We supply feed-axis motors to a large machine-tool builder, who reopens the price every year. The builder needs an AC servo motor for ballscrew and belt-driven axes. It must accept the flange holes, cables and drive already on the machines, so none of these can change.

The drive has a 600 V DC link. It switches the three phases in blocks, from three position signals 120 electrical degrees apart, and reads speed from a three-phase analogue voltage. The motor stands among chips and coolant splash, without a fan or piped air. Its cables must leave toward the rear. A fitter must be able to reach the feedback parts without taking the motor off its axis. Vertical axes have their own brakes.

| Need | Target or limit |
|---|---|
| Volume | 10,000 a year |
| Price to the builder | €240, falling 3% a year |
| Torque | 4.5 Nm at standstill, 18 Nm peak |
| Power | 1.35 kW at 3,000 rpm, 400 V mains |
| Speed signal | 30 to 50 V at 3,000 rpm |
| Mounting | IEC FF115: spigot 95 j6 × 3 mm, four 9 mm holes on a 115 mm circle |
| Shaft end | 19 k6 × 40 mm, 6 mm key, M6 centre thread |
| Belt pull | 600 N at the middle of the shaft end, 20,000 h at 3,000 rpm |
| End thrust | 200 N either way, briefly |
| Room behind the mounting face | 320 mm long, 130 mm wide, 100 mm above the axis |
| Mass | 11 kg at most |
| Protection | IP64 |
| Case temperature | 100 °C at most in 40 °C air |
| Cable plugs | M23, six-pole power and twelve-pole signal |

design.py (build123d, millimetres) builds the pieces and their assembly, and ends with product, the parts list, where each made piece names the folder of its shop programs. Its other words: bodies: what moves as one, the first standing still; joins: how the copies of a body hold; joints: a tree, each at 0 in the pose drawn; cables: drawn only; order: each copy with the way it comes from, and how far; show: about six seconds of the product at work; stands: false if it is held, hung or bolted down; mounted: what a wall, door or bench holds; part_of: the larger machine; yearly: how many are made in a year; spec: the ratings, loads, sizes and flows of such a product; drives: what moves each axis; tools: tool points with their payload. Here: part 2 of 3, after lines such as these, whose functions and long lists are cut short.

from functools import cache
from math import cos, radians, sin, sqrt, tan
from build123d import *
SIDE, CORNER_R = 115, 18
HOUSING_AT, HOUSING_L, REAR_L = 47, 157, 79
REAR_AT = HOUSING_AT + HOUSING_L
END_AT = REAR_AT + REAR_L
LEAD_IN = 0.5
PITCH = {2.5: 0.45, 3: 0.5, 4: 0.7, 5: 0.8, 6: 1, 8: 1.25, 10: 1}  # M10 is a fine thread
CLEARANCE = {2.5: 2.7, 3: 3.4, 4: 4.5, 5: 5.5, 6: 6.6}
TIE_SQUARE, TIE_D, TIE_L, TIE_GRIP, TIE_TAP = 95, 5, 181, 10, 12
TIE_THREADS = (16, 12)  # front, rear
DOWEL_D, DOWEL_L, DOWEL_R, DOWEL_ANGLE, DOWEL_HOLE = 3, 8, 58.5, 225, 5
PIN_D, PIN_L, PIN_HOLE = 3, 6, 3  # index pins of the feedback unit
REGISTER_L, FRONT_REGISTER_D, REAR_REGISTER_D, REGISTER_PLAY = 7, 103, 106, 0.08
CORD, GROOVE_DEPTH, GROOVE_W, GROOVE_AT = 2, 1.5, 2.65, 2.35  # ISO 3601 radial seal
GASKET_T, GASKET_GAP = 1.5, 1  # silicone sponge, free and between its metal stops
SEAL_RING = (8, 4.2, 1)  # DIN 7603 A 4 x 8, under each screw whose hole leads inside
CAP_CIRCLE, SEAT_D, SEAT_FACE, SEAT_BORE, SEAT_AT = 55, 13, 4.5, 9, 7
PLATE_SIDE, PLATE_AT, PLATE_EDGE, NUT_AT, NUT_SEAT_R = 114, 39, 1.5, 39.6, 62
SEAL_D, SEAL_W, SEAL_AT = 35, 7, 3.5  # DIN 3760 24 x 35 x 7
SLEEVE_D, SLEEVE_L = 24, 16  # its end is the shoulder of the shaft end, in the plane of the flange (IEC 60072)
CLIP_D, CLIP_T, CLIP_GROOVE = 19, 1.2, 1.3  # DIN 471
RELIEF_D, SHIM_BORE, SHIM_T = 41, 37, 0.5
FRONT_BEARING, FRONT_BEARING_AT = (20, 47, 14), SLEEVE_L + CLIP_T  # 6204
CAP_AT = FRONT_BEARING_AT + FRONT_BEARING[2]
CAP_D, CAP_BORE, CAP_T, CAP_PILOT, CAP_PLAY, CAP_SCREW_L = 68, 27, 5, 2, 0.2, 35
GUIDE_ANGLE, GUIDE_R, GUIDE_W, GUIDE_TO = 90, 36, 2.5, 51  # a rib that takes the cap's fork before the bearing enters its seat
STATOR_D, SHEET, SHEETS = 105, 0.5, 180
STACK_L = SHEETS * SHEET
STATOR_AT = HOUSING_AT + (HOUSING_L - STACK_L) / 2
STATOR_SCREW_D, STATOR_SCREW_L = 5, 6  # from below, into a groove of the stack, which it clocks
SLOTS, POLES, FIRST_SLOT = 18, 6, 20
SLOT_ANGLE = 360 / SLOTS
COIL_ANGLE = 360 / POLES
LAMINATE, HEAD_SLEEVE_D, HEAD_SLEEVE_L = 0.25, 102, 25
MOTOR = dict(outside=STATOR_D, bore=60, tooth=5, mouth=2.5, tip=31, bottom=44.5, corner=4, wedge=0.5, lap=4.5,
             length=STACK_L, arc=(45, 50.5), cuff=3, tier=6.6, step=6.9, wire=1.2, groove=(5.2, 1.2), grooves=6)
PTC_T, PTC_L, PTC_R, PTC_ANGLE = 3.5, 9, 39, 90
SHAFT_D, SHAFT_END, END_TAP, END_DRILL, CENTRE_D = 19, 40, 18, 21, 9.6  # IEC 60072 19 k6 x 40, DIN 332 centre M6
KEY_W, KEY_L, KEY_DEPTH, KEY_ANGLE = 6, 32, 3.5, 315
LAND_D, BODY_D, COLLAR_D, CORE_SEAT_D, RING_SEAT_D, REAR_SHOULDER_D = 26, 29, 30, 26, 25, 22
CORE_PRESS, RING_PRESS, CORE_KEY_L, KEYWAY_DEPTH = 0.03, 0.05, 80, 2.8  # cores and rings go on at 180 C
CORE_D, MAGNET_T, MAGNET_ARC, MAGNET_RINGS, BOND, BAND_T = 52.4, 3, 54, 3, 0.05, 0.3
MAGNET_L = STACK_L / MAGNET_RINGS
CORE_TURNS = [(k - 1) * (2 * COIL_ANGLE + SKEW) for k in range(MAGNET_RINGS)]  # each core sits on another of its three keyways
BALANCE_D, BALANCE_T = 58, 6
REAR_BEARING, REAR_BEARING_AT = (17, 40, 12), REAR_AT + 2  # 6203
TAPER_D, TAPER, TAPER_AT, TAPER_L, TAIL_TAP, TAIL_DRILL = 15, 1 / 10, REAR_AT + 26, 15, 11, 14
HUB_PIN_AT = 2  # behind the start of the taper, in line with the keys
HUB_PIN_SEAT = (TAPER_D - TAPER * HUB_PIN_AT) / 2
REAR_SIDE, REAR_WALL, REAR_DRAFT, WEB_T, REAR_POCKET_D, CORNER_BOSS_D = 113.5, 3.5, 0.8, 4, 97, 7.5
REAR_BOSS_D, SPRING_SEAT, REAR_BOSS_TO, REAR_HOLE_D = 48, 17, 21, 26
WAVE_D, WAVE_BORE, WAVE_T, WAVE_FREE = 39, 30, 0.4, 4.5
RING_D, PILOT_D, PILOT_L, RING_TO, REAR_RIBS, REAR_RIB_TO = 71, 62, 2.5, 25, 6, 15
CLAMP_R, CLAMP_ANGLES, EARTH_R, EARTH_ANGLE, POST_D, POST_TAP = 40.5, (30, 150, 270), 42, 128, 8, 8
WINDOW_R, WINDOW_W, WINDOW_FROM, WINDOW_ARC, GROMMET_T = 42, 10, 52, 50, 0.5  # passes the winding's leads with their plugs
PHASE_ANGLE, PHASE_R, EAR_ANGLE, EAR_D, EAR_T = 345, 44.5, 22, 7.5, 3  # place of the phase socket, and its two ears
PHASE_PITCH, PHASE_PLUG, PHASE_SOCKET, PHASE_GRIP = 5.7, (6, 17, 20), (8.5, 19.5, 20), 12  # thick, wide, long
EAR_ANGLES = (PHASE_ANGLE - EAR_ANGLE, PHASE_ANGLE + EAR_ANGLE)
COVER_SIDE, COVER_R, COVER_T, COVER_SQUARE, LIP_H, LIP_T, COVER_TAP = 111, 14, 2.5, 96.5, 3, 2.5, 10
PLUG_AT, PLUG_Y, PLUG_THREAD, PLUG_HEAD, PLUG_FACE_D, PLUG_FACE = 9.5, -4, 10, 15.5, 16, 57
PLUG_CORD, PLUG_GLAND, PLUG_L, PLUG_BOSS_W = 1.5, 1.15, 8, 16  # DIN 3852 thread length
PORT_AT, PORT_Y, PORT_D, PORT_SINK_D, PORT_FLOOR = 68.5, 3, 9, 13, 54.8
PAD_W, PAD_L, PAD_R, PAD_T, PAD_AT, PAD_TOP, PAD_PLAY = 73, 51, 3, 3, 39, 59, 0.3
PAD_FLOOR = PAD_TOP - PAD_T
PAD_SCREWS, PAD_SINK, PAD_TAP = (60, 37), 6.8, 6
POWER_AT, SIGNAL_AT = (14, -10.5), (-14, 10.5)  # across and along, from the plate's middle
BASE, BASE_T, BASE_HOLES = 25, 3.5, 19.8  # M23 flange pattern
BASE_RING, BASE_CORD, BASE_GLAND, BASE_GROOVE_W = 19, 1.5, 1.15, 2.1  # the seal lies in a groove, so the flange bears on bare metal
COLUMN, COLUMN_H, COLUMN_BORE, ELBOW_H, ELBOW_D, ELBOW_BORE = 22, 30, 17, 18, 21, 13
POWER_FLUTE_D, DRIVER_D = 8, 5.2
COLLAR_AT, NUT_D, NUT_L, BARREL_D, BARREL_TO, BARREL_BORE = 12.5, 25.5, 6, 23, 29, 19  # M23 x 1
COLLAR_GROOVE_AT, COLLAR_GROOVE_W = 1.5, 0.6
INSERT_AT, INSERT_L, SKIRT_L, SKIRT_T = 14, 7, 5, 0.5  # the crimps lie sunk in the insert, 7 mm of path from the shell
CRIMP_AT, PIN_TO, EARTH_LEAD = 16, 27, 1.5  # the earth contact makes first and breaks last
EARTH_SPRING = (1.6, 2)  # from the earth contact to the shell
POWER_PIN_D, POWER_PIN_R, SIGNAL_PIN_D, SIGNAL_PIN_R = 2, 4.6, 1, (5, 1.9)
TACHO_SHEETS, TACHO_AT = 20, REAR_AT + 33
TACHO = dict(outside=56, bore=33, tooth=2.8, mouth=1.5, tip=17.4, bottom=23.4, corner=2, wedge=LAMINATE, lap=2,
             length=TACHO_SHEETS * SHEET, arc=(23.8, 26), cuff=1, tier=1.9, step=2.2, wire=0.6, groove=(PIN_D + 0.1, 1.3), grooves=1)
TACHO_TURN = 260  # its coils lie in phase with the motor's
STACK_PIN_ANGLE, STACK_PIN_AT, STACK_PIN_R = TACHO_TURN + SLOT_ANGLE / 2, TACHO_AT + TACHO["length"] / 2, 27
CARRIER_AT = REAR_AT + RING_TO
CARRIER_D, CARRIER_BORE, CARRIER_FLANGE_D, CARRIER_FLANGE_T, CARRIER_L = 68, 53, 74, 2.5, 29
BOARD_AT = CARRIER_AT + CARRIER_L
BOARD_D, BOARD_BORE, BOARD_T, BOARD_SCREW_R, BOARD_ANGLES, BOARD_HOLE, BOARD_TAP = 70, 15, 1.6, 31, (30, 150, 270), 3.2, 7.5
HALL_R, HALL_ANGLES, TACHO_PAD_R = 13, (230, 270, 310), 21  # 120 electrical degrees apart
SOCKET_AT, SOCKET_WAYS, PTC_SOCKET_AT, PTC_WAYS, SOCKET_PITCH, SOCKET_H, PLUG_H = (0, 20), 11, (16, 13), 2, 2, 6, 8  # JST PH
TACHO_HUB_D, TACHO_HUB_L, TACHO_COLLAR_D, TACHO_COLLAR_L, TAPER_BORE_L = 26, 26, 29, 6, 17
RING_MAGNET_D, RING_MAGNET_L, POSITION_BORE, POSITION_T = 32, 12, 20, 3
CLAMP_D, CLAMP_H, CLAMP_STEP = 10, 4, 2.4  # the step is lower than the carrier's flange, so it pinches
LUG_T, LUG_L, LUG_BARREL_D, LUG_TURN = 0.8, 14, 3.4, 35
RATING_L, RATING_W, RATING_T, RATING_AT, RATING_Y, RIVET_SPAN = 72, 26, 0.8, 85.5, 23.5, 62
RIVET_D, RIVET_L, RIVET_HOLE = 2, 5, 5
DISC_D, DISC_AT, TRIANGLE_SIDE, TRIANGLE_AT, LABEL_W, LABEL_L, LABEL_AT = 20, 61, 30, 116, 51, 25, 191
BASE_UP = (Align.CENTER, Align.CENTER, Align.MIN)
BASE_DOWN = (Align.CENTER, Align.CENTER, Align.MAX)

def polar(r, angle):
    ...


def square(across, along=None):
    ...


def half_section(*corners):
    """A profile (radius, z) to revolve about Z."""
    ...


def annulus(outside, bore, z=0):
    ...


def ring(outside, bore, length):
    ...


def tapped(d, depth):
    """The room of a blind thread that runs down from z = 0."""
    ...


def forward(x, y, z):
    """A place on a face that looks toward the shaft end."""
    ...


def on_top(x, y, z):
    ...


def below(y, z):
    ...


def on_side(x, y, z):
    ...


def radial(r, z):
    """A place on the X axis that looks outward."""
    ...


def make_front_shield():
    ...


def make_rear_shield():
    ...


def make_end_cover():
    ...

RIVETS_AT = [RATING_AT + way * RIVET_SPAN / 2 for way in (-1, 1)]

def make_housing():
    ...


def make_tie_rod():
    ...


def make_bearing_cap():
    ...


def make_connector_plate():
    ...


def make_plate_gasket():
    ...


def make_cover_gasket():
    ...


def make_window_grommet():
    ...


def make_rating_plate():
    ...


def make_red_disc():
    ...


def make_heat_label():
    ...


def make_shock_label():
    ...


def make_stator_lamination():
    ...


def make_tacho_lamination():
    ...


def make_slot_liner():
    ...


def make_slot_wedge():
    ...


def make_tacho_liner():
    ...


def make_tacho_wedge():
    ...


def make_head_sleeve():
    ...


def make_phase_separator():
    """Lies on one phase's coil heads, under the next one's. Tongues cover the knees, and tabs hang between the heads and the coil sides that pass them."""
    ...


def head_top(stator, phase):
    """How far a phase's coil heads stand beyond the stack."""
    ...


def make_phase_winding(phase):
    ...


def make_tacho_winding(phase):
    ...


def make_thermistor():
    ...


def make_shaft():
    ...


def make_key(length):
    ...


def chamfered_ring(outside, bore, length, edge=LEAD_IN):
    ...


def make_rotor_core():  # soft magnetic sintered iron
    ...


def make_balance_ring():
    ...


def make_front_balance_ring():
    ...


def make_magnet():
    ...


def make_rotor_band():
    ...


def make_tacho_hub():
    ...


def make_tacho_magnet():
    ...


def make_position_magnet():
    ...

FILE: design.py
def carrier_outside():
    pilot = (PILOT_D - REGISTER_PLAY) / 2
    return [(pilot - LEAD_IN, -PILOT_L), (pilot, LEAD_IN - PILOT_L), (pilot, 0), (CARRIER_FLANGE_D / 2, 0), (CARRIER_FLANGE_D / 2, CARRIER_FLANGE_T),
            (CARRIER_D / 2, CARRIER_FLANGE_T), (CARRIER_D / 2, CARRIER_L)]


def carrier_inside():
    seat, shoulder = (TACHO["outside"] + BOND) / 2, TACHO_AT - CARRIER_AT
    return [(seat + LEAD_IN, CARRIER_L), (seat, CARRIER_L - LEAD_IN), (seat, shoulder), (CARRIER_BORE / 2, shoulder), (CARRIER_BORE / 2, -PILOT_L)]


def make_tacho_carrier():
    with BuildPart() as carrier:
        revolve(half_section(*carrier_outside(), *carrier_inside()), Axis.Z)
        with Locations(*[(*polar(BOARD_SCREW_R, a), CARRIER_L) for a in BOARD_ANGLES]):
            add(tapped(3, BOARD_TAP), mode=Mode.SUBTRACT)
        with Locations(Rotation(0, 0, STACK_PIN_ANGLE) * radial(CARRIER_D / 2, STACK_PIN_AT - CARRIER_AT)):
            Hole(PIN_D / 2, CARRIER_D / 2 - STACK_PIN_R)
    return carrier.part


def make_servo_clamp():
    with BuildPart() as clamp:
        extrude(annulus(CLAMP_D, BOARD_HOLE, CARRIER_FLANGE_T - CLAMP_STEP), CLAMP_H - CARRIER_FLANGE_T + CLAMP_STEP)
        with Locations((CARRIER_FLANGE_D / 2 + 0.3 - CLAMP_R, 0, 0)):
            Box(CLAMP_D, CLAMP_D, CARRIER_FLANGE_T, align=(Align.MAX, Align.CENTER, Align.MIN), mode=Mode.SUBTRACT)
    return clamp.part


def make_hall_board():
    with BuildPart() as board:
        extrude(annulus(BOARD_D, BOARD_BORE), BOARD_T)
        with Locations(*[polar(BOARD_SCREW_R, a) for a in BOARD_ANGLES]):
            Hole(BOARD_HOLE / 2)
    return board.part


def make_board_socket(ways):
    length = (ways + 1) * SOCKET_PITCH
    with BuildPart() as socket:
        Box(length, 4.5, SOCKET_H, align=BASE_UP)
        with Locations((0, 0, 1.5)):
            Box(length - 1, 3.5, SOCKET_H, align=BASE_UP, mode=Mode.SUBTRACT)
        with Locations((0, 2, 2.5)):  # keyway
            Box(length - 4, 1, SOCKET_H, align=BASE_UP, mode=Mode.SUBTRACT)
    return socket.part


def make_board_plug(ways):
    length = (ways + 1) * SOCKET_PITCH
    with BuildPart() as plug:
        with Locations((0, 0, 1.5)):
            Box(length - 1, 3.5, PLUG_H - 1.5, align=BASE_UP)
        with Locations((0, 2, 2.6)):  # key
            Box(length - 4.2, 0.5, PLUG_H - 2.6, align=BASE_UP)
        with Locations((0, 0, SOCKET_H)):
            Box(length, 4.5, PLUG_H - SOCKET_H, align=BASE_UP)
    return plug.part


def phase_plug_outline(z):
    """A rib on its outer side keys it."""
    with BuildSketch(Plane.XY.offset(z)) as plan:
        with Locations((PHASE_R, 0)):
            RectangleRounded(*PHASE_PLUG[:2], 1)
        with Locations((PHASE_R + PHASE_PLUG[0] / 2, 0)):
            Rectangle(1.2, 3)
    return plan.sketch


def make_phase_plug():
    with BuildPart() as plug:
        extrude(phase_plug_outline(PHASE_SOCKET[2] - PHASE_GRIP), PHASE_PLUG[2])
    return plug.part


def make_phase_socket():
    ears = [polar(EARTH_R, way * EAR_ANGLE) for way in (-1, 1)]
    with BuildPart() as socket:
        with BuildSketch():
            for x, y in ears:
                SlotArc(Line((x, y), (PHASE_R, y / 2), mode=Mode.PRIVATE), EAR_D)
            with Locations(*ears):
                Circle(CLEARANCE[3] / 2, mode=Mode.SUBTRACT)
        extrude(amount=EAR_T)
        with BuildSketch():
            with Locations((PHASE_R, 0)):
                RectangleRounded(*PHASE_SOCKET[:2], 1)
        extrude(amount=PHASE_SOCKET[2])
        extrude(phase_plug_outline(PHASE_SOCKET[2] - PHASE_GRIP), PHASE_GRIP, mode=Mode.SUBTRACT)
    return socket.part


# ================================================================ M23 elbow connectors: Y up from the flange, the barrel along Z
def elbow(flute_d):
    level, screws = Plane(on_top(0, 0, 0)), [on_top(x, BASE_T, z) for x, z in square(BASE_HOLES)]
    with BuildPart() as shell:
        with BuildSketch(level.offset(BASE_T)):
            RegularPolygon(COLUMN / 2, 8, major_radius=False, rotation=22.5)
        extrude(amount=COLUMN_H - BASE_T)
        chamfer(shell.edges().group_by(Axis.Y)[-1], 0.5)
        with Locations(*screws):
            Cylinder(flute_d / 2, COLUMN_H, align=BASE_UP, mode=Mode.SUBTRACT)
        with Locations((0, ELBOW_H, 0)):
            Cylinder(ELBOW_D / 2, COLLAR_AT, align=BASE_UP)
        with Locations(*screws):
            Cylinder(DRIVER_D / 2, COLUMN_H, align=BASE_UP, mode=Mode.SUBTRACT)
        with Locations((0, ELBOW_H, COLLAR_AT)):
            add(chamfered_ring(NUT_D, ELBOW_BORE, NUT_L, 0.4))
        with Locations((0, ELBOW_H, COLLAR_AT + COLLAR_GROOVE_AT)):
            add(ring(NUT_D + 1, NUT_D - 1, COLLAR_GROOVE_W), mode=Mode.SUBTRACT)
        with BuildSketch(level):
            RectangleRounded(BASE, BASE, 2.6)
            with Locations(*square(BASE_HOLES)):
                Circle(CLEARANCE[2.5] / 2, mode=Mode.SUBTRACT)
        extrude(amount=BASE_T)
        with Locations(on_top(0, 0, 0)):
            Cylinder(COLUMN_BORE / 2, COLUMN_H - 2.5, align=BASE_UP, mode=Mode.SUBTRACT)
            add(ring(BASE_RING + 2 * BASE_GROOVE_W, BASE_RING, BASE_GLAND), mode=Mode.SUBTRACT)
        with Locations((0, ELBOW_H, 0)):
            Cylinder(ELBOW_BORE / 2, INSERT_AT, align=BASE_UP, mode=Mode.SUBTRACT)
        with Locations((0, ELBOW_H, INSERT_AT)):
            Cylinder(BARREL_BORE / 2, NUT_L, align=BASE_UP, mode=Mode.SUBTRACT)
    return shell.part


def make_power_elbow():
    return elbow(POWER_FLUTE_D)


def make_signal_elbow():
    return elbow(DRIVER_D)


def make_barrel():
    r, at = BARREL_D / 2, COLLAR_AT + NUT_L
    with BuildPart() as barrel:
        revolve(half_section((BARREL_BORE / 2, at), (r - 0.7, at), (r - 0.7, at + 1.2), (r, at + 1.9), (r, BARREL_TO - 0.7), (r - 0.7, BARREL_TO),
                             (BARREL_BORE / 2, BARREL_TO)), Axis.Z)
        with Locations((0, BARREL_BORE / 2, INSERT_AT + INSERT_L)):  # key for the mating plug
            Box(1.6, 2, BARREL_TO - INSERT_AT - INSERT_L - 1, align=BASE_UP)
    return barrel.part


# M23 size 1, five poles and earth: 1, 2, earth, 4 and 5 stand round 6, and the key lies between 5 and 1
POWER_PINS = {name: polar(POWER_PIN_R, 126 + 72 * k) for k, name in enumerate((1, 2, "PE", 4, 5))} | {6: (0, 0)}
LIVE_PINS = [place for name, place in POWER_PINS.items() if name != "PE"]
SIGNAL_PINS = [polar(SIGNAL_PIN_R[0], 90 + 40 * k) for k in range(9)] + [polar(SIGNAL_PIN_R[1], 30 + 120 * k) for k in range(3)]


def insert(pins, d):
    with BuildPart() as body:
        with Locations((0, 0, INSERT_AT)):
            Cylinder(BARREL_BORE / 2, INSERT_L, align=BASE_UP)
        extrude(annulus(ELBOW_BORE, ELBOW_BORE - 2 * SKIRT_T, INSERT_AT), -SKIRT_L)
        with Locations(*pins):
            Hole(d / 2 + 0.3)
    return body.part


def earth_spring():
    """From the earth contact's axis down to the shell's bore."""
    with BuildPart() as blade:
        with BuildSketch(Plane.XY.offset(CRIMP_AT)):
            Rectangle(EARTH_SPRING[0], BARREL_BORE, align=(Align.CENTER, Align.MAX))
            with Locations((0, POWER_PIN_R)):
                Circle(BARREL_BORE / 2, mode=Mode.INTERSECT)
        extrude(amount=EARTH_SPRING[1])
    return blade.part


def make_power_insert():
    with BuildPart() as body:
        add(insert(POWER_PINS.values(), POWER_PIN_D))
        with Locations(POWER_PINS["PE"]):
            add(earth_spring(), mode=Mode.SUBTRACT)
    return body.part


def make_signal_insert():
    return insert(SIGNAL_PINS, SIGNAL_PIN_D)


def make_contact(d, tip=PIN_TO):
    r, face = d / 2, INSERT_AT + INSERT_L
    with BuildPart() as contact:
        revolve(half_section((0, CRIMP_AT), (r + 0.3, CRIMP_AT), (r + 0.3, face), (r, face), (r, tip - r), (r / 2, tip), (0, tip)), Axis.Z)
    return contact.part


def make_earth_contact():
    with BuildPart() as contact:
        add(make_contact(POWER_PIN_D, PIN_TO + EARTH_LEAD))
        add(earth_spring())
    return contact.part


# ================================================================ standard parts
def screw_shank(d, length, top=0):
    return (d / 2, top), (d / 2, 0.12 * d - length), (0.38 * d, -length), (0, -length)


def make_cap_screw(d, length):  # ISO 4762
    head, key = {3: (5.5, 2.5), 4: (7, 3), 6: (10, 5)}[d]
    with BuildPart() as screw:
        revolve(half_section((0, d), (head / 2 - d / 10, d), (head / 2, 0.9 * d), (head / 2, 0), *screw_shank(d, length)), Axis.Z)
        with BuildSketch(Plane.XY.offset(d)):
            RegularPolygon(key / 2, 6, major_radius=False)
        extrude(amount=-0.55 * d, mode=Mode.SUBTRACT)
    return screw.part


def make_pan_screw(d, length):  # ISO 7045
    head, high = {2.5: (5, 2.1), 3: (5.6, 2.4)}[d]
    with BuildPart() as screw:
        revolve(half_section((0, high), (head / 2, high, 0.55 * high), (head / 2, 0), *screw_shank(d, length)), Axis.Z)
        with BuildSketch(Plane.XY.offset(high)):
            Rectangle(0.55 * head, 0.22 * d)
            Rectangle(0.22 * d, 0.55 * head)
        extrude(amount=-0.6 * high, mode=Mode.SUBTRACT)
    return screw.part


def make_cover_screw():  # ISO 7380 M4 x 12
    with BuildPart() as screw:
        revolve(half_section((0, 2.2), (2.6, 2.2, 2), (3.8, 0.33), (3.8, 0), *screw_shank(4, 12)), Axis.Z)
        with BuildSketch(Plane.XY.offset(2.2)):
            RegularPolygon(2.5 / 2, 6, major_radius=False)
        extrude(amount=-1.4, mode=Mode.SUBTRACT)
    return screw.part


def make_stator_screw():  # ISO 4026
    with BuildPart() as screw:
        revolve(half_section((0, 0), *screw_shank(STATOR_SCREW_D, STATOR_SCREW_L)), Axis.Z)
        with BuildSketch():
            RegularPolygon(2.5 / 2, 6, major_radius=False)
        extrude(amount=-2.3, mode=Mode.SUBTRACT)
    return screw.part


def make_plate_screw():  # ISO 10642 M3 x 8
    with BuildPart() as screw:
        revolve(half_section((0, 0), (6.72 / 2, 0), *screw_shank(3, 8, -1.86)), Axis.Z)
        with BuildSketch():
            RegularPolygon(1, 6, major_radius=False)
        extrude(amount=-1.3, mode=Mode.SUBTRACT)
    return screw.part


def make_tie_nut():  # ISO 4032 M5
    flats, high = 8, 4.7
    with BuildPart() as nut:
        with BuildSketch():
            RegularPolygon(flats / 2, 6, major_radius=False)
        extrude(amount=high)
        revolve(half_section((TIE_D / 2, 0), (flats / 2 - 0.1, 0), (flats / 2 + 0.8, 0.5), (flats / 2 + 0.8, high - 0.5), (flats / 2 - 0.1, high),
                             (TIE_D / 2, high)), Axis.Z, mode=Mode.INTERSECT)
    return nut.part


def make_dowel(d, length):
    with BuildPart() as pin:
        Cylinder(d / 2, length, align=BASE_UP)
        chamfer(pin.edges().filter_by(GeomType.CIRCLE), 0.3)
    return pin.part


def make_rivet():
    with BuildPart() as stud:
        revolve(half_section((0, 1.3), (1.8, 1.3, 1.2), (1.8, 0), *screw_shank(RIVET_D, RIVET_L)), Axis.Z)
    return stud.part


def race_d(bearing):
    return bearing[0] + 0.32 * (bearing[1] - bearing[0])


def ball_row(bearing, play=0):
    with BuildPart() as row:
        with Locations((0, 0, bearing[2] / 2)):
            Torus((bearing[0] + bearing[1]) / 4, 0.145 * (bearing[1] - bearing[0]) + play)
    return row.part


def make_inner_ring(bearing):
    with BuildPart() as race:
        add(chamfered_ring(race_d(bearing), bearing[0], bearing[2], 0.6))
        add(ball_row(bearing, 0.02), mode=Mode.SUBTRACT)
    return race.part


def make_outer_ring(bearing):  # with its balls and both seals
    inner, outer, width = race_d(bearing) / 2 + 0.05, bearing[1] / 2, bearing[2]
    lip = outer - 3.5
    with BuildPart() as race:
        revolve(half_section((inner, 0.5), (lip, 0.5), (lip, 0), (outer, 0, 0.6), (outer, width, 0.6), (lip, width), (lip, width - 0.5),
                             (inner, width - 0.5)), Axis.Z)
        add(ball_row(bearing))
    return race.part


def make_seal_sleeve():
    return chamfered_ring(SLEEVE_D, FRONT_BEARING[0], SLEEVE_L, 0.3)


def make_shaft_seal():  # its lip faces the machine's oil and the splash water
    r, lip = SEAL_D / 2, SLEEVE_D / 2 - 0.2
    with BuildPart() as seal:
        revolve(half_section((r, 0), (r, SEAL_W), (r - 1.5, SEAL_W), (r - 1.5, 1.5), (lip + 2.2, 1.5), (lip + 2.2, SEAL_W - 1), (lip + 0.9, SEAL_W - 1),
                             (lip, SEAL_W - 2), (lip + 1, 2), (lip + 1, 0)), Axis.Z)
    return seal.part


def make_circlip():
    with BuildPart() as clip:
        with BuildSketch():
            with Locations((0, -0.6)):
                Circle(CLIP_D / 2 + 2)
            with PolarLocations(CLIP_D / 2 + 2, 2, 74, 32, endpoint=True):
                Circle(2.2)
                Circle(1, mode=Mode.SUBTRACT)
            Circle(CLIP_D / 2, mode=Mode.SUBTRACT)
            Rectangle(1.6, CLIP_D, align=(Align.CENTER, Align.MIN), mode=Mode.SUBTRACT)
        extrude(amount=CLIP_T)
    return clip.part


def make_wave_spring():
    waves, stations = 3, 12
    height = SPRING_SEAT - (REAR_BEARING_AT - REAR_AT) - REAR_BEARING[2]
    with BuildPart() as wave:
        for k in range(stations + 1):
            with BuildSketch(Plane.XZ.rotated((0, 0, k * 360 / waves / stations))):
                with Locations(((WAVE_D + WAVE_BORE) / 4, height / 2 - (height - WAVE_T) / 2 * cos(radians(k * 360 / stations)))):
                    Rectangle((WAVE_D - WAVE_BORE) / 2, WAVE_T)
        loft()
    with BuildPart() as spring:
        with PolarLocations(0, waves):
            add(wave.part)
    return spring.part


def make_o_ring(bore, cord):
    with BuildPart() as seal:
        Torus((bore + cord) / 2, cord / 2)
    return seal.part


def make_screw_plug():
    r, high = PLUG_HEAD / 2, 3
    with BuildPart() as plug:
        revolve(half_section((0, high), (r, high, 1), (r, 0), (r - 0.6, 0), (r - 0.6, PLUG_GLAND), (PLUG_THREAD / 2, PLUG_GLAND), (PLUG_THREAD / 2, 0.7 - PLUG_L),
                             (PLUG_THREAD / 2 - 0.7, -PLUG_L), (0, -PLUG_L)), Axis.Z)
        with Locations((0, 0, high)):
            Box(1.4, 8, 1.5, align=BASE_DOWN, rotation=(0, 0, 30), mode=Mode.SUBTRACT)
    return plug.part


def make_port_plug():
    r, head, wall, barb = PORT_D / 2 + 0.2, PORT_SINK_D / 2 - 0.2, 1.8, 0.5  # the neck is squeezed in its hole
    with BuildPart() as plug:
        revolve(half_section((0, 1), (head, 1), (head, 0), (r, 0), (r, -wall), (r + barb, -wall - 0.2), (r - 0.6, -4.5), (r - 1.2, -4.5), (r - 1.2, 0), (0, 0)), Axis.Z)
    return plug.part


def make_earth_lug():
    with BuildPart() as lug:
        with BuildSketch():
            Circle(4)
            Rectangle(LUG_L - 1, LUG_BARREL_D - 1, align=(Align.MIN, Align.CENTER))
            Circle(4.3 / 2, mode=Mode.SUBTRACT)
        extrude(amount=LUG_T)
        with Locations(Location((LUG_L, 0, LUG_BARREL_D / 2), (0, 90, 0))):
            Cylinder(LUG_BARREL_D / 2, 6, align=BASE_DOWN)
    return lug.part


# ================================================================ places
AXIS_HEIGHT = SIDE / 2
MOTOR_FRAME = Plane(origin=(0, 0, AXIS_HEIGHT), x_dir=(-1, 0, 0), z_dir=(0, 1, 0)).location
PAD_Z = REAR_AT + PAD_AT
CONNECTORS = {"power": (POWER_AT[0], PAD_TOP, PAD_Z + POWER_AT[1]), "signal": (SIGNAL_AT[0], PAD_TOP, PAD_Z + SIGNAL_AT[1])}
HUB_TO = TAPER_AT + TACHO_HUB_L
COVER_AT = END_AT + GASKET_GAP
STATOR_TO = STATOR_AT + STACK_L
SQUEEZE = (GASKET_T - GASKET_GAP) / 2
PHASES = "UVW"
# (z, angle) of each magnet's leading edge; those with their north pole outside, and the others
NORTH_TILES, SOUTH_TILES = ([(STATOR_AT + i * MAGNET_L, KEY_ANGLE + turn + k * COIL_ANGLE - MAGNET_ARC / 2) for i, turn in enumerate(CORE_TURNS)
                             for k in range(first, POLES, 2)] for first in (0, 1))


def at(z, turn=0, xy=(0, 0)):
    return MOTOR_FRAME * Location((*xy, z), (0, 0, turn))


def in_barrel(which, xy=(0, 0)):
    x, y, z = CONNECTORS[which]
    return at(z, xy=(x + xy[0], y + ELBOW_H + xy[1]))


def phase_turn(phase, first=FIRST_SLOT):
    return first + 2 * phase * SLOT_ANGLE


def separator_places(phase):
    """On a phase's coil heads, at the front and at the rear."""
    top, turn = head_top(MOTOR, phase), phase_turn(phase)
    return at(STATOR_AT - top, turn + COIL_ANGLE) * Rotation(180, 0, 0), at(STATOR_TO + top, turn)


def world(x, y, z):
    return [round(-x, 2), round(z, 2), round(y + AXIS_HEIGHT, 2)]


if __name__ == "__main__":
    M = MOTOR_FRAME
    stator_sheet, slot_liner, slot_wedge, separator = make_stator_lamination(), make_slot_liner(), make_slot_wedge(), make_phase_separator()
    tacho_sheet, tacho_liner, tacho_wedge, core, magnet = make_tacho_lamination(), make_tacho_liner(), make_tacho_wedge(), make_rotor_core(), make_magnet()
    rod, nut, dowel, pin = make_tie_rod(), make_tie_nut(), make_dowel(DOWEL_D, DOWEL_L), make_dowel(PIN_D, PIN_L)
    cap_screw, cover_screw, clamp_screw, board_screw = make_cap_screw(4, CAP_SCREW_L), make_cover_screw(), make_cap_screw(3, 10), make_pan_screw(3, 8)
    plate_screw, base_screw, base_gasket, barrel = make_plate_screw(), make_pan_screw(2.5, 6), make_o_ring(BASE_RING, BASE_CORD), make_barrel()
    power_pin, signal_pin, seal_ring, sleeve = make_contact(POWER_PIN_D), make_contact(SIGNAL_PIN_D), ring(*SEAL_RING), make_head_sleeve()
    clamp, rivet, on_board = make_servo_clamp(), make_rivet(), BOARD_AT + BOARD_T
    cap_seats = [M * forward(*polar(CAP_CIRCLE / 2, a), SEAT_AT) for a in range(0, 360, 90)]
    cover_seats, on_ring = [at(COVER_AT + COVER_T, xy=p) for p in square(COVER_SQUARE)], Location((0, 0, SEAL_RING[2]))
    slots = [FIRST_SLOT + k * SLOT_ANGLE for k in range(SLOTS)]
    earth = polar(EARTH_R, EARTH_ANGLE)
    assembly = Compound(children=[
        at(0) * make_front_shield(),  # Front shield-1
        at(HOUSING_AT) * make_housing(),  # Housing-1
        at(REAR_AT) * make_rear_shield(),  # Rear shield-1
        at(COVER_AT) * make_end_cover(),  # End cover-1
        at(END_AT - SQUEEZE) * make_cover_gasket(),  # Cover gasket-1
        *[seat * on_ring * cover_screw for seat in cover_seats],  # Cover screw
        *[seat * seal_ring for seat in cap_seats + cover_seats],  # Sealing ring
        at(REAR_AT) * make_window_grommet(),  # Window grommet-1
        *[at(REAR_AT + TIE_GRIP - TIE_L, xy=p) * rod for p in square(TIE_SQUARE)],  # Tie rod
        *[M * forward(*p, NUT_AT) * nut for p in square(TIE_SQUARE)],  # Tie nut
        *[at(z - DOWEL_L / 2, xy=polar(DOWEL_R, DOWEL_ANGLE)) * dowel for z in (HOUSING_AT, REAR_AT)],  # Dowel
        at(HOUSING_AT + GROOVE_AT + GROOVE_W / 2) * make_o_ring(FRONT_REGISTER_D - 2 * GROOVE_DEPTH, CORD),  # Front O-ring-1
        at(REAR_AT - GROOVE_AT - GROOVE_W / 2) * make_o_ring(REAR_REGISTER_D - 2 * GROOVE_DEPTH, CORD),  # Rear O-ring-1
        M * forward(0, 0, SEAL_AT + SEAL_W) * make_shaft_seal(),  # Shaft seal-1
        at(FRONT_BEARING_AT - SHIM_T) * ring(FRONT_BEARING[1] - 0.2, SHIM_BORE, SHIM_T),  # Bearing shim-1
        at(FRONT_BEARING_AT) * make_outer_ring(FRONT_BEARING),  # Front bearing outer ring-1
        at(CAP_AT, GUIDE_ANGLE) * make_bearing_cap(),  # Bearing cap-1
        *[seat * on_ring * cap_screw for seat in cap_seats],  # Cap screw
        at(REAR_BEARING_AT) * make_outer_ring(REAR_BEARING),  # Rear bearing outer ring-1

        at(REAR_BEARING_AT + REAR_BEARING[2]) * make_wave_spring(),  # Wave spring-1
        *[at(STATOR_AT + k * SHEET, FIRST_SLOT) * stator_sheet for k in range(SHEETS)],  # Stator lamination
        *[at(STATOR_AT - MOTOR["cuff"], a) * slot_liner for a in slots],  # Slot liner
        *[at(STATOR_AT - MOTOR["cuff"], a) * slot_wedge for a in slots],  # Slot wedge
        *[place * separator for phase in (0, 1) for place in separator_places(phase)],  # Phase separator
        *[at(z) * sleeve for z in (STATOR_AT - HEAD_SLEEVE_L, STATOR_TO)],  # Head sleeve
        M * below(STATOR_D / 2 - MOTOR["groove"][1] + STATOR_SCREW_L, STATOR_AT + STACK_L / 2) * make_stator_screw(),  # Stator screw-1
        at(STATOR_AT, phase_turn(0)) * make_phase_winding(0),  # Phase winding U-1
        at(STATOR_AT, phase_turn(1)) * make_phase_winding(1),  # Phase winding V-1
        at(STATOR_AT, phase_turn(2)) * make_phase_winding(2),  # Phase winding W-1
        at(STATOR_TO + MOTOR["cuff"], PTC_ANGLE, polar(PTC_R - 1, PTC_ANGLE)) * make_thermistor(),  # Thermistor-1
        at(0, KEY_ANGLE) * make_shaft(),  # Shaft-1
        at(-SHAFT_END / 2, KEY_ANGLE, polar(SHAFT_D / 2 - KEY_DEPTH, KEY_ANGLE)) * make_key(KEY_L),  # Key-1
        at(STATOR_AT + STACK_L / 2, KEY_ANGLE, polar(CORE_SEAT_D / 2 - KEY_DEPTH, KEY_ANGLE)) * make_key(CORE_KEY_L),  # Core key-1
        at(0, KEY_ANGLE) * radial(HUB_PIN_SEAT - PIN_HOLE + 0.5, TAPER_AT + HUB_PIN_AT) * pin,  # Index pin-1
        at(0, STACK_PIN_ANGLE) * radial(STACK_PIN_R, STACK_PIN_AT) * pin,  # Index pin-2
        at(0) * make_seal_sleeve(),  # Seal sleeve-1
        at(FRONT_BEARING_AT - CLIP_T) * make_circlip(),  # Circlip-1
        at(FRONT_BEARING_AT) * make_inner_ring(FRONT_BEARING),  # Front bearing inner ring-1
        at(REAR_BEARING_AT) * make_inner_ring(REAR_BEARING),  # Rear bearing inner ring-1
        *[at(STATOR_AT + i * MAGNET_L, KEY_ANGLE + turn) * core for i, turn in enumerate(CORE_TURNS)],  # Rotor core
        at(STATOR_AT - BALANCE_T) * make_front_balance_ring(),  # Front balance ring-1
        at(STATOR_TO) * make_balance_ring(),  # Balance ring-1
        *[at(*place) * magnet for place in NORTH_TILES],  # Magnet
        *[at(*place) * magnet for place in SOUTH_TILES],  # South magnet
        at(STATOR_AT) * make_rotor_band(),  # Rotor band-1
        at(TAPER_AT, KEY_ANGLE) * make_tacho_hub(),  # Tacho hub-1
        at(TAPER_AT + TACHO_COLLAR_L, KEY_ANGLE) * make_tacho_magnet(),  # Tacho magnet-1
        at(HUB_TO - POSITION_T, KEY_ANGLE) * make_position_magnet(),  # Position magnet-1
        at(HUB_TO) * ring(12, 6.4, 1.6),  # Hub washer-1
        at(HUB_TO + 1.6) * make_cap_screw(6, 20),  # Hub screw-1
        at(CARRIER_AT) * make_tacho_carrier(),  # Tacho carrier-1
        *[at(TACHO_AT + k * SHEET, TACHO_TURN) * tacho_sheet for k in range(TACHO_SHEETS)],  # Tacho lamination
        *[at(TACHO_AT - TACHO["cuff"], a) * tacho_liner for a in slots],  # Tacho liner
        *[at(TACHO_AT - TACHO["cuff"], a) * tacho_wedge for a in slots],  # Tacho wedge
        at(TACHO_AT, phase_turn(0, TACHO_TURN)) * make_tacho_winding(0),  # Tacho winding U-1
        at(TACHO_AT, phase_turn(1, TACHO_TURN)) * make_tacho_winding(1),  # Tacho winding V-1
        at(TACHO_AT, phase_turn(2, TACHO_TURN)) * make_tacho_winding(2),  # Tacho winding W-1
        *[at(CARRIER_AT, a, polar(CLAMP_R, a)) * clamp for a in CLAMP_ANGLES],  # Servo clamp
        *[at(CARRIER_AT + CLAMP_H, xy=polar(CLAMP_R, a)) * clamp_screw for a in CLAMP_ANGLES],  # Clamp screw
        at(BOARD_AT) * make_hall_board(),  # Hall board-1
        *[at(on_board, xy=polar(BOARD_SCREW_R, a)) * board_screw for a in BOARD_ANGLES],  # Board screw
        at(on_board, xy=SOCKET_AT) * make_board_socket(SOCKET_WAYS),  # Board socket-1
        at(on_board, xy=SOCKET_AT) * make_board_plug(SOCKET_WAYS),  # Harness plug-1
        at(on_board, xy=PTC_SOCKET_AT) * make_board_socket(PTC_WAYS),  # Thermistor socket-1
        at(on_board, xy=PTC_SOCKET_AT) * make_board_plug(PTC_WAYS),  # Thermistor plug-1
        at(CARRIER_AT, PHASE_ANGLE) * make_phase_socket(),  # Phase socket-1
        at(CARRIER_AT, PHASE_ANGLE) * make_phase_plug(),  # Phase plug-1
        *[at(CARRIER_AT + EAR_T, xy=polar(EARTH_R, a)) * clamp_screw for a in EAR_ANGLES],  # Socket screw
        at(CARRIER_AT, LUG_TURN, earth) * make_earth_lug(),  # Earth lug-1
        at(CARRIER_AT + LUG_T, xy=earth) * ring(8, 4.3, 0.5),  # Earth lock washer-1
        at(CARRIER_AT + LUG_T + 0.5, xy=earth) * make_cap_screw(4, 8),  # Earth screw-1
        M * on_top(0, PAD_FLOOR - GASKET_GAP - SQUEEZE, PAD_Z) * make_plate_gasket(),  # Plate gasket-1
        M * on_top(0, PAD_FLOOR, PAD_Z) * make_connector_plate(),  # Connector plate-1
        *[M * on_top(x, PAD_TOP - 0.04, PAD_Z + z) * plate_screw for x, z in square(*PAD_SCREWS)],  # Plate screw
        *[M * on_top(x, PAD_TOP + BASE_GLAND / 2, z) * base_gasket for x, _, z in CONNECTORS.values()],  # Connector gasket
        M * Location(CONNECTORS["power"]) * make_power_elbow(),  # Power connector-1
        in_barrel("power") * barrel,  # Power barrel-1
        in_barrel("power") * make_power_insert(),  # Power insert-1
        *[in_barrel("power", p) * power_pin for p in LIVE_PINS],  # Power contact
        in_barrel("power", POWER_PINS["PE"]) * make_earth_contact(),  # Earth contact-1
        M * Location(CONNECTORS["signal"]) * make_signal_elbow(),  # Signal connector-1
        in_barrel("signal") * barrel,  # Signal barrel-1
        in_barrel("signal") * make_signal_insert(),  # Signal insert-1
        *[in_barrel("signal", p) * signal_pin for p in SIGNAL_PINS],  # Signal contact
        *[M * on_top(x + i, y + BASE_T, z + j) * base_screw for x, y, z in CONNECTORS.values() for i, j in square(BASE_HOLES)],  # Connector screw
        M * on_side(PLUG_FACE + PLUG_GLAND / 2, PLUG_Y, REAR_AT + PLUG_AT) * make_o_ring(PLUG_THREAD, PLUG_CORD),  # Plug O-ring-1
        M * on_side(PLUG_FACE, PLUG_Y, REAR_AT + PLUG_AT) * make_screw_plug(),  # Screw plug-1
        M * on_side(PORT_FLOOR, PORT_Y, REAR_AT + PORT_AT) * make_port_plug(),  # Port plug-1
        M * on_side(SIDE / 2, RATING_Y, RATING_AT) * make_rating_plate(),  # Rating plate-1
        *[M * on_side(SIDE / 2 + RATING_T, RATING_Y, z) * rivet for z in RIVETS_AT],  # Drive rivet
        M * on_top(0, SIDE / 2, DISC_AT) * make_red_disc(),  # Red disc-1
        M * on_top(0, SIDE / 2, TRIANGLE_AT) * make_heat_label(),  # Heat label-1
        M * on_top(0, SIDE / 2, LABEL_AT) * make_shock_label(),  # Shock label-1
    ])


# ================================================================ leads
REARWARD, FORWARD, UP = (0, 0, 1), (0, 0, -1), (0, 1, 0)


def lead(d, colour, *way):
    """A wire through (point, direction) pairs of the motor frame."""
    return {"d": d, "finish": colour + " plastic", "through": [["frame", world(*p), [round(v, 3) for v in (-u[0], u[2], u[1])]] for p, u in way]}


def round_axis(r, angle, z):
    return (*polar(r, angle), z)


def tangent(angle):
    return (*polar(1, angle + 90), 0)


def up_to_pin(which, pin):
    """Up the connector's column, and round its elbow to the crimp of a contact."""
    (x, y, z), (across, high) = CONNECTORS[which], pin
    return [((x + across, y - 3, z - high / 2), UP), ((x + across, y + ELBOW_H - 10 + min(high, 0) / 2, z - high / 2), UP),
            *[((x + across, y + ELBOW_H + high, z + along), REARWARD) for along in (INSERT_AT - SKIRT_L, CRIMP_AT)]]


def wire_end(stator, stack_at, first, phase, finish, r):
    """Where a phase's wire starts or finishes, on top of a coil side."""
    return round_axis(r, phase_turn(phase, first) - finish * COIL_ANGLE, stack_at + stator["length"] + head_top(stator, phase))


def in_phase_socket(phase, z):
    """On the line of a phase's contact."""
    (x, y), (u, v, _) = polar(PHASE_R, PHASE_ANGLE), tangent(PHASE_ANGLE)
    across = (1 - phase) * PHASE_PITCH
    return x + across * u, y + across * v, CARRIER_AT + z


def phase_lead(phase, colour, window_angle, *laced):
    """From the winding through the window, and in a loop that lets the plug be drawn."""
    start, r = wire_end(MOTOR, STATOR_AT, FIRST_SLOT, phase, 0, WINDOW_R - 1), WINDOW_R + 1.2 * phase
    plug_top, crest = PHASE_SOCKET[2] - PHASE_GRIP + PHASE_PLUG[2], 15 - 3 * phase
    return lead(1.8, colour, (start, REARWARD), *laced, (round_axis(WINDOW_R + 1, window_angle, REAR_AT + WEB_T + 1), REARWARD),
                (round_axis(r, 46 + 4 * phase, CARRIER_AT + 22), REARWARD), (round_axis(r + 1, crest, CARRIER_AT + plug_top + 12 + 2.5 * phase), tangent(crest + 180)),
                (in_phase_socket(phase, plug_top), FORWARD))


def power_lead(phase, colour, pin):
    """From the phase socket along the wall to the power receptacle."""
    z, column = CARRIER_AT - 9.5 - 2.5 * phase, up_to_pin("power", POWER_PINS[pin])
    return lead(1.8, colour, (in_phase_socket(phase, 0), FORWARD), (round_axis(49.5, EAR_ANGLES[1], z), tangent(EAR_ANGLES[1])),
                (round_axis(49, 38, z + 4), (*polar(1, 128), 0.5)), (round_axis(47.5 + 2 * phase, 60, CONNECTORS["power"][2]), tangent(60)), *column)


def star_lead(phase):
    a, b = (wire_end(MOTOR, STATOR_AT, FIRST_SLOT, p, 1, 35) for p in (phase, phase + 1))
    middle, top = phase_turn(phase) - COIL_ANGLE + SLOT_ANGLE, REAR_AT - 2
    rise = [((*p[:2], top - 6), way) for p, way in ((a, REARWARD), (b, FORWARD))]
    return lead(1.2, "brown", (a, REARWARD), rise[0], (round_axis(35, middle, top), tangent(middle)), *rise[1:2 - phase], (b, FORWARD))


def tacho_lead(phase, finish):
    x, y, z = wire_end(TACHO, TACHO_AT, TACHO_TURN, phase, finish, TACHO_PAD_R)
    return lead(0.6, "orange", ((x, y, z), REARWARD), ((x, y, BOARD_AT), REARWARD))


def in_board_plug(at_xy, ways, way):
    return at_xy[0] + (way - (ways - 1) / 2) * SOCKET_PITCH, at_xy[1], BOARD_AT + BOARD_T + PLUG_H


def harness_lead(way, colour, pin):
    x, y, top = in_board_plug(SOCKET_AT, SOCKET_WAYS, way)
    column = up_to_pin("signal", pin)
    (cx, cy, cz), _ = column[0]
    return lead(1, colour, ((x, y, top), REARWARD), ((x, y + 6, top + 6), UP), (((x + cx) / 2, 41, (top + 6 + cz) / 2), (cx - x, 14, cz - top - 6)), *column)


def thermistor_lead(way):
    (x, y), side = polar(PTC_R - 1, PTC_ANGLE), 2 * way - 1
    plug_x, plug_y, top = in_board_plug(PTC_SOCKET_AT, PTC_WAYS, way)
    return lead(1, "blue", ((x + side, y, STATOR_TO + MOTOR["cuff"] + PTC_L), REARWARD), ((x + side, WINDOW_R - 2.5, REAR_AT - 2), REARWARD),
                ((x + side, WINDOW_R - 2.5, CARRIER_AT + 4), REARWARD), ((plug_x, plug_y + 22, BOARD_AT + 2), REARWARD),
                ((plug_x, plug_y + 10, top + 9), (0, -1, 0)), ((plug_x, plug_y, top), FORWARD))


def earth_lead():
    (x, y), (u, v) = polar(EARTH_R, EARTH_ANGLE), polar(1, LUG_TURN)
    z = CARRIER_AT + LUG_BARREL_D / 2
    return lead(1.8, "green", ((x + LUG_L * u, y + LUG_L * v, z), (u, v, 0)), ((0, 44.5, z + 2), (1, 0.1, 0.2)), *up_to_pin("power", POWER_PINS["PE"]))


# ================================================================ product
def copies(name, count):
    return [f"{name}-{k + 1}" for k in range(count)]


def made(name, material, finish, **more):
    return {name: {"folder": name.lower().replace(" ", "_"), "material": material, "finish": finish, **more}}


def bought(name, what, finish=None, material=None, **more):
    return {name: {"bought": what, **({"finish": finish} if finish else {}), **({"material": material} if material else {}), **more}}


def put(*names, way=None, travel=0, **more):
    return {"put": [n if n[-1].isdigit() or n[0] == "@" else n + "-1" for n in names], **({"from": way, "travel": travel} if way else {}), **more}


FRONT, REAR, ABOVE, BESIDE = [0, -1, 0], [0, 1, 0], [0, 0, 1], [1, 0, 0]
PAINT = "#565862 paint"
STATOR_STACK, TACHO_STACK = copies("Stator lamination", SHEETS), copies("Tacho lamination", TACHO_SHEETS)
LINERS, WEDGES, TACHO_LINERS, TACHO_WEDGES = (copies(name, SLOTS) for name in ("Slot liner", "Slot wedge", "Tacho liner", "Tacho wedge"))
CORES, SEPARATORS, BALANCE_RINGS = copies("Rotor core", MAGNET_RINGS), copies("Phase separator", 4), ["Front balance ring-1", "Balance ring-1"]
MAGNETS = copies("Magnet", len(NORTH_TILES)) + copies("South magnet", len(SOUTH_TILES))
WINDINGS, TACHO_WINDINGS = ([f"{kind} winding {p}-1" for p in PHASES] for kind in ("Phase", "Tacho"))
SEAL_RINGS = copies("Sealing ring", 8)
POWER_UNIT = ["Power connector-1", "Power barrel-1", "Power insert-1", *copies("Power contact", len(LIVE_PINS)), "Earth contact-1"]
SIGNAL_UNIT = ["Signal connector-1", "Signal barrel-1", "Signal insert-1", *copies("Signal contact", len(SIGNAL_PINS))]
POWER_NAME, SIGNAL_NAME = "M23 angled flange receptacle, power, 5 pins and earth, 630 V 28 A", "M23 angled flange receptacle, signal, 12 pins, 125 V 7 A"
PHASE_NAME = "3-way power connector, 5.7 mm pitch, keyed and latched, with crimp contacts, 600 V 23 A: "
TILE_NAME = "SmCo magnet segment 54 deg x 30 x 3, radially magnetised, "
LAMINATE_LOOK = "#efe6cf plastic"
AXIS = {"at": world(0, 0, 0), "axis": REAR}


def outward(angle):
    x, y = polar(1, angle)
    return [round(-x, 3), 0, round(y, 3)]


product = {
    "name": "AC servo motor, 115 mm frame, 4.5 Nm",
    "yearly": 10000,
    "pieces": {
        **made("Housing", "aluminium 6063-T6", PAINT),
        **made("Cover gasket", "foam", "black rubber"),
        **made("Plate gasket", "foam", "black rubber"),
        **made("Connector plate", "steel DC01", PAINT),
        **made("Tie rod", "alloy steel 42CrMo4", "blackened steel", threads=[
            {"male": True, "d": TIE_D, "pitch": PITCH[TIE_D], "from": [0, 0, a], "to": [0, 0, b]} for a, b in ((0, TIE_THREADS[0]), (TIE_L, TIE_L - TIE_THREADS[1]))]),
        **made("Bearing cap", "sintered steel", "blackened steel"),
        **made("Stator lamination", "electrical steel M400-50A", "steel"),
        **made("Slot liner", "PPSU", LAMINATE_LOOK),
        **made("Slot wedge", "PPSU", LAMINATE_LOOK),
        **made("Phase separator", "PPSU", LAMINATE_LOOK),
        **made("Head sleeve", "PPSU", LAMINATE_LOOK),
        **made("Shaft", "steel C45", "steel"),
        **made("Rotor core", "sintered steel", "blackened steel"),
        **made("Front balance ring", "aluminium 6061-T6", "aluminium"),
        **made("Balance ring", "aluminium 6061-T6", "aluminium"),
        **made("Tacho hub", "free-cutting steel 11SMnPb30", "steel"),
        **made("Tacho carrier", "aluminium 6061-T6", "aluminium"),
        **made("Tacho lamination", "electrical steel M400-50A", "steel"),
        **made("Tacho liner", "PPSU", LAMINATE_LOOK),
        **made("Tacho wedge", "PPSU", LAMINATE_LOOK),
        **made("Hall board", "FR4", "green"),
        **made("Rating plate", "aluminium 5052-H32", "aluminium"),
        **made("Red disc", "PET", "#e8524e plastic"),
        **made("Heat label", "PET", "#ecd52c plastic"),
        **made("Shock label", "PET", "white plastic"),
        **made("Front shield", "aluminium A380", "aluminium", inside=PAINT),  # painted all over but for the flange's face and recess
        **made("Rear shield", "aluminium A380", PAINT),
        **made("End cover", "aluminium A380", PAINT),
        **{k: v for p in PHASES for k, v in bought(f"Phase winding {p}", f"enamelled copper wire 0.71 mm, class F, 3 x 56 turns wound in the slots, phase {p}",
                                                    "copper", "copper", grams=240).items()},
        **{k: v for p in PHASES for k, v in bought(f"Tacho winding {p}", f"enamelled copper wire 0.16 mm, 3 x 90 turns wound in the slots, phase {p}",
                                                    "copper", "copper", grams=6).items()},
        **bought("Thermistor", "PTC thermistor 145 C, DIN 44081", "blue plastic", grams=1),
        **bought("Magnet", TILE_NAME + "north outside", "nickel", grams=19),
        **bought("South magnet", TILE_NAME + "south outside", "nickel", grams=19),
        **bought("Rotor band", "glass fibre and epoxy banding tape 0.3 mm", "#d9cf9a plastic", grams=9),
        **bought("Tacho magnet", "SmCo ring magnet 32 x 26 x 12, 6 poles, a flat in its bore under a north pole", "nickel", grams=27),
        **bought("Position magnet", "ferrite ring magnet 32 x 20 x 3, 6 poles through its thickness, a flat in its bore at a north pole of its marked face", "dark grey", grams=7),
        **bought("Front bearing outer ring", "BEARING 6204", grams=75), **bought("Front bearing inner ring", "BEARING 6204", grams=35),
        **bought("Rear bearing outer ring", "BEARING 6203", grams=43), **bought("Rear bearing inner ring", "BEARING 6203", grams=22),
        **bought("Bearing shim", "shim ring DIN 988 37 x 47 x 0.5", "steel", "spring steel"),
        **bought("Wave spring", f"bearing preload wave spring 39 x 30 x 0.4, FREE {WAVE_FREE}, 95 N", "blackened steel", "spring steel", flexible=True),
        **bought("Circlip", "circlip DIN 471 20 x 1.2", "blackened steel", "spring steel", flexible=True),
        **bought("Seal sleeve", "hardened and ground inner ring IR 20 x 24 x 16", "chrome", "bearing steel 100Cr6"),
        **bought("Shaft seal", "radial shaft seal DIN 3760 A 24 x 35 x 7 FKM", "black rubber", "rubber FKM", grams=6),
        **bought("Key", "parallel key DIN 6885 A 6 x 6 x 32", "steel", "steel C45"),
        **bought("Core key", "parallel key DIN 6885 A 6 x 6 x 80", "steel", "steel C45"), **bought("Index pin", "ISO2338 3x6"),
        **bought("Front O-ring", "ORING 100x2", material="rubber FKM"), **bought("Rear O-ring", "ORING 103x2", material="rubber FKM"),
        **bought("Plug O-ring", "ORING 10x1.5", material="rubber NBR"),
        **bought("Tie nut", "ISO4032 M5", PAINT), **bought("Dowel", "ISO2338 3x8"),
        **bought("Cap screw", "ISO4762 M4x35", "#7d7060 paint"),
        **bought("Cover screw", "ISO7380 M4x12", PAINT), **bought("Stator screw", "ISO4026 M5x6"),
        **bought("Sealing ring", "sealing ring DIN 7603 A 4 x 8 x 1", "copper", "copper"),
        **bought("Window grommet", "edge grommet strip for a 4 mm wall, cut to length", "black rubber", "silicone"),
        **bought("Hub screw", "ISO4762 M6x20"), **bought("Hub washer", "ISO7089 M6"),
        **bought("Servo clamp", "synchro clamp 10 mm for M3, step 2.4", "zinc steel", "mild steel S235"),
        **bought("Clamp screw", "ISO4762 M3x10"), **bought("Board screw", "ISO7045 M3x8"),
        **bought("Board socket", "JST PH header B11B-PH-K, 11 ways, 2 A", "white plastic", "PA6", grams=0.6),
        **bought("Harness plug", "JST PH plug PHR-11 with crimp contacts, 2 A", "white plastic", "PA6", grams=0.7),
        **bought("Thermistor socket", "JST PH header B2B-PH-K, 2 ways, 2 A", "white plastic", "PA6", grams=0.2),
        **bought("Thermistor plug", "JST PH plug PHR-2 with crimp contacts, 2 A", "white plastic", "PA6", grams=0.2),
        **bought("Phase socket", PHASE_NAME + "socket with screw ears", "black plastic", "PBT-GF30 V0", grams=6),
        **bought("Phase plug", PHASE_NAME + "plug", "black plastic", "PBT-GF30 V0", grams=4), **bought("Socket screw", "ISO4762 M3x10"),
        **bought("Earth lug", "ring terminal DIN 46234 4-1, tinned", "tin", "copper"),
        **bought("Earth lock washer", "toothed lock washer DIN 6797 A 4.3", "zinc steel", "spring steel"), **bought("Earth screw", "ISO4762 M4x8"),
        **bought("Plate screw", "ISO10642 M3x8", PAINT), **bought("Connector screw", "ISO7045 M2.5x6", PAINT),
        **bought("Connector gasket", "ORING 19x1.5", material="rubber FKM"),
        **bought("Power connector", POWER_NAME, PAINT, "zinc"), **bought("Power barrel", POWER_NAME, "nickel", "brass C360"),
        **bought("Power insert", POWER_NAME, "black plastic", "PBT-GF30 V0"), **bought("Power contact", POWER_NAME, "gold", "brass C360"),
        **bought("Earth contact", POWER_NAME, "gold", "brass C360"),
        **bought("Signal connector", SIGNAL_NAME, PAINT, "zinc"), **bought("Signal barrel", SIGNAL_NAME, "nickel", "brass C360"),
        **bought("Signal insert", SIGNAL_NAME, "black plastic", "PBT-GF30 V0"), **bought("Signal contact", SIGNAL_NAME, "gold", "brass C360"),
        **bought("Screw plug", "slotted blanking plug M10 x 1", PAINT, "brass C360",
                 threads=[{"male": True, "d": PLUG_THREAD, "pitch": PITCH[PLUG_THREAD], "from": [0, 0, 0], "to": [0, 0, -PLUG_L]}]),
        **bought("Port plug", "blind grommet for a 9 mm hole", "black rubber", "rubber EPDM"),
        **bought("Drive rivet", "round head grooved pin ISO 8746 2 x 5", "steel", "stainless steel 304"),
    },
    "bodies": {
        "frame": ["Front shield-1", "Housing-1", "Rear shield-1"],
        "rotor": ["Shaft-1", "Key-1", "Seal sleeve-1", "Circlip-1", "Front bearing inner ring-1", "Rear bearing inner ring-1", "Core key-1", *CORES,
                  *BALANCE_RINGS, *MAGNETS, "Rotor band-1", "Index pin-1", "Tacho hub-1", "Tacho magnet-1", "Position magnet-1", "Hub washer-1", "Hub screw-1"],
    },
    "joins": [
        # All threads but the earth screw and the screw plug get thread locker, the stator screw too, which also seals those that pass a wall; it isn't listed
        # The coated sheets are glued as they are stacked, and the stack is shrunk into the housing. Resin bonds insulation and windings.
        *[[a, b, "glue"] for stack in (STATOR_STACK, TACHO_STACK) for a, b in zip(stack, stack[1:])],
        *[[sheet, "Housing-1", "press"] for sheet in STATOR_STACK],
        *[[piece, stack[len(stack) // 2], "glue"] for liners, stack in ((LINERS, STATOR_STACK), (TACHO_LINERS, TACHO_STACK)) for piece in liners],
        *[[a, b, "glue"] for a, b in zip(WEDGES + TACHO_WEDGES, LINERS + TACHO_LINERS)],
        *[[w, LINERS[2 * p], "glue"] for p, w in enumerate(WINDINGS)],
        *[[piece, WINDINGS[k // 2], "glue"] for k, piece in enumerate(SEPARATORS)],
        ["Thermistor-1", WINDINGS[0], "glue"], ["Head sleeve-1", STATOR_STACK[0], "glue"], ["Head sleeve-2", STATOR_STACK[-1], "glue"],
        *[[sheet, "Tacho carrier-1", "glue"] for sheet in TACHO_STACK],
        *[[w, TACHO_LINERS[2 * p], "glue"] for p, w in enumerate(TACHO_WINDINGS)],
        # The seal sleeve has a bearing ring's fit, 0.002 to 0.021 tight, and retaining compound, which isn't listed
        *[[piece, "Shaft-1", "press"] for piece in (*CORES, *BALANCE_RINGS, "Front bearing inner ring-1", "Rear bearing inner ring-1",
                                                     "Seal sleeve-1", "Key-1", "Core key-1", "Index pin-1")],
        ["Circlip-1", "Shaft-1", "snap"],
        [BALANCE_RINGS[0], CORES[0], "glue"], [BALANCE_RINGS[1], CORES[-1], "glue"],  # the aluminium rings lose most of their press fit when hot
        *[[tile, CORES[k // (POLES // 2) % MAGNET_RINGS], "glue"] for k, tile in enumerate(MAGNETS)], ["Rotor band-1", MAGNETS[POLES // 2], "glue"],
        ["Tacho magnet-1", "Tacho hub-1", "glue"], ["Position magnet-1", "Tacho hub-1", "glue"],
        ["Port plug-1", "Rear shield-1", "snap"], ["Window grommet-1", "Rear shield-1", "snap"],
        # Keys, seal, dowels and grooved pins are sold oversize, and drawn at their nominal sizes
        ["Shaft seal-1", "Front shield-1", "press"], ["Index pin-2", "Tacho carrier-1", "press"],
        *[[pin, "Housing-1", "press"] for pin in copies("Dowel", 2) + copies("Drive rivet", 2)],
        ["Board socket-1", "Hall board-1", "solder"], ["Thermistor socket-1", "Hall board-1", "solder"],
        # The plugs are held by their locks and contacts, which aren't drawn
        ["Harness plug-1", "Board socket-1", "press"], ["Thermistor plug-1", "Thermistor socket-1", "press"], ["Phase plug-1", "Phase socket-1", "press"],
        *[[label + "-1", "Housing-1", "glue"] for label in ("Red disc", "Heat label", "Shock label")],
    ],
    "joints": [{"name": "shaft", "type": "hinge", "on": "frame", "moves": "rotor", **AXIS}],
    # 4 x 168 turns x 0.75 T x 0.09 m x 0.03 m = 1.36 Nm/A: 4.5 Nm at 3.3 A; 18 Nm at 16 A, with the teeth near saturation.
    # 427 V induced at 3000 rpm; 2.8 ohms a phase. No gearing and no brake.
    # Losses at the rated point: copper 77 W, iron 40 W (2.8 kg of M400-50A at 150 Hz), seal and bearings 15 W. Skin and flange shed about 3 W/K:
    # the case rises 45 K and the winding 70 K, where class F allows 105.
    "drives": [{"joint": "shaft", "by": [WINDINGS[0], MAGNETS[POLES // 2]], "rated": 4.5, "peak": 18, "speed": 18000, "brake": False}],
    "tools": [{"on": "Shaft-1", "at": world(0, 0, -SHAFT_END / 2), "payload_kg": 5}],
    # Rails, all from the drive in its cabinet, which also holds the fuses, the current limit and the stop circuit (pulse block and mains contactor):
    #   U, V, W: 600 V link, 4.1 A lasting, 16 A peak -> power contacts 1, 2, 6 -> 1 mm2 leads -> phase socket and plug (23 A) -> phase windings -> star leads
    #   PE: the leading earth contact -> its spring -> power shell; and -> green lead -> earth lug on the rear shield; contacts 4 and 5 are kept free for a brake
    #   bonding: both shells are screwed down on unpainted zinc of the plate, and the plate on bare milled ledges of the rear shield
    #   +15 V, 0 V: 60 mA at most -> signal contacts -> harness plug -> three Hall latches, whose outputs return through the same harness
    #   tachogenerator: 4 x 270 turns x 0.75 T x 0.01 m x 0.0165 m x 314/s = 42 V; six ends soldered to the Hall board, three phases and star point through the harness
    #   PTC thermistor: two blue leads -> thermistor plug -> Hall board -> harness -> signal contacts 1 and 2 -> the drive's temperature input; contact 12 is spare, and the screens end on the shells
    "cables": [
        phase_lead(0, "black", 54, (round_axis(WINDOW_R - 1, FIRST_SLOT, REAR_AT - 13), REARWARD), (round_axis(WINDOW_R - 1, 37, REAR_AT - 4.5), tangent(37))),
        phase_lead(1, "red", 62), phase_lead(2, "white", 98),
        power_lead(0, "black", 1), power_lead(1, "red", 2), power_lead(2, "white", 6),
        star_lead(0), star_lead(1), earth_lead(),
        *[tacho_lead(phase, finish) for phase in range(3) for finish in (0, 1)],
        thermistor_lead(0), thermistor_lead(1),
        *[harness_lead(way, colour, SIGNAL_PINS[pin]) for way, (colour, pin) in enumerate(
            (("white", 2), ("brown", 3), ("green", 4), ("yellow", 10), ("red", 9), ("black", 5), ("grey", 8), ("orange", 6), ("purple", 7),
             ("blue", 1), ("blue", 0)))],
    ],
    "order": [
        {"group": "stator", "steps": [
            put(STATOR_STACK[0]), *[put(sheet, way=REAR, travel=5) for sheet in STATOR_STACK[1:]],
            put(*LINERS, way=REAR, travel=100),
            put(WINDINGS[0], in_place="wound"), put(SEPARATORS[0], way=FRONT, travel=10), put(SEPARATORS[1], way=REAR, travel=10),
            put(WINDINGS[1], in_place="wound"), put(SEPARATORS[2], way=FRONT, travel=10), put(SEPARATORS[3], way=REAR, travel=10),
            put(WINDINGS[2], in_place="wound"), put(*WEDGES, way=REAR, travel=125), put("Thermistor", way=REAR, travel=30),
            put("Head sleeve-1", way=FRONT, travel=30), put("Head sleeve-2", way=REAR, travel=35)]},
        {"group": "wound housing", "steps": [
            put("Housing"), put("@stator", way=REAR, travel=155), put("Stator screw", way=[0, 0, -1], travel=10),
            put("Dowel-1", way=FRONT, travel=10), put("Dowel-2", way=REAR, travel=10)]},
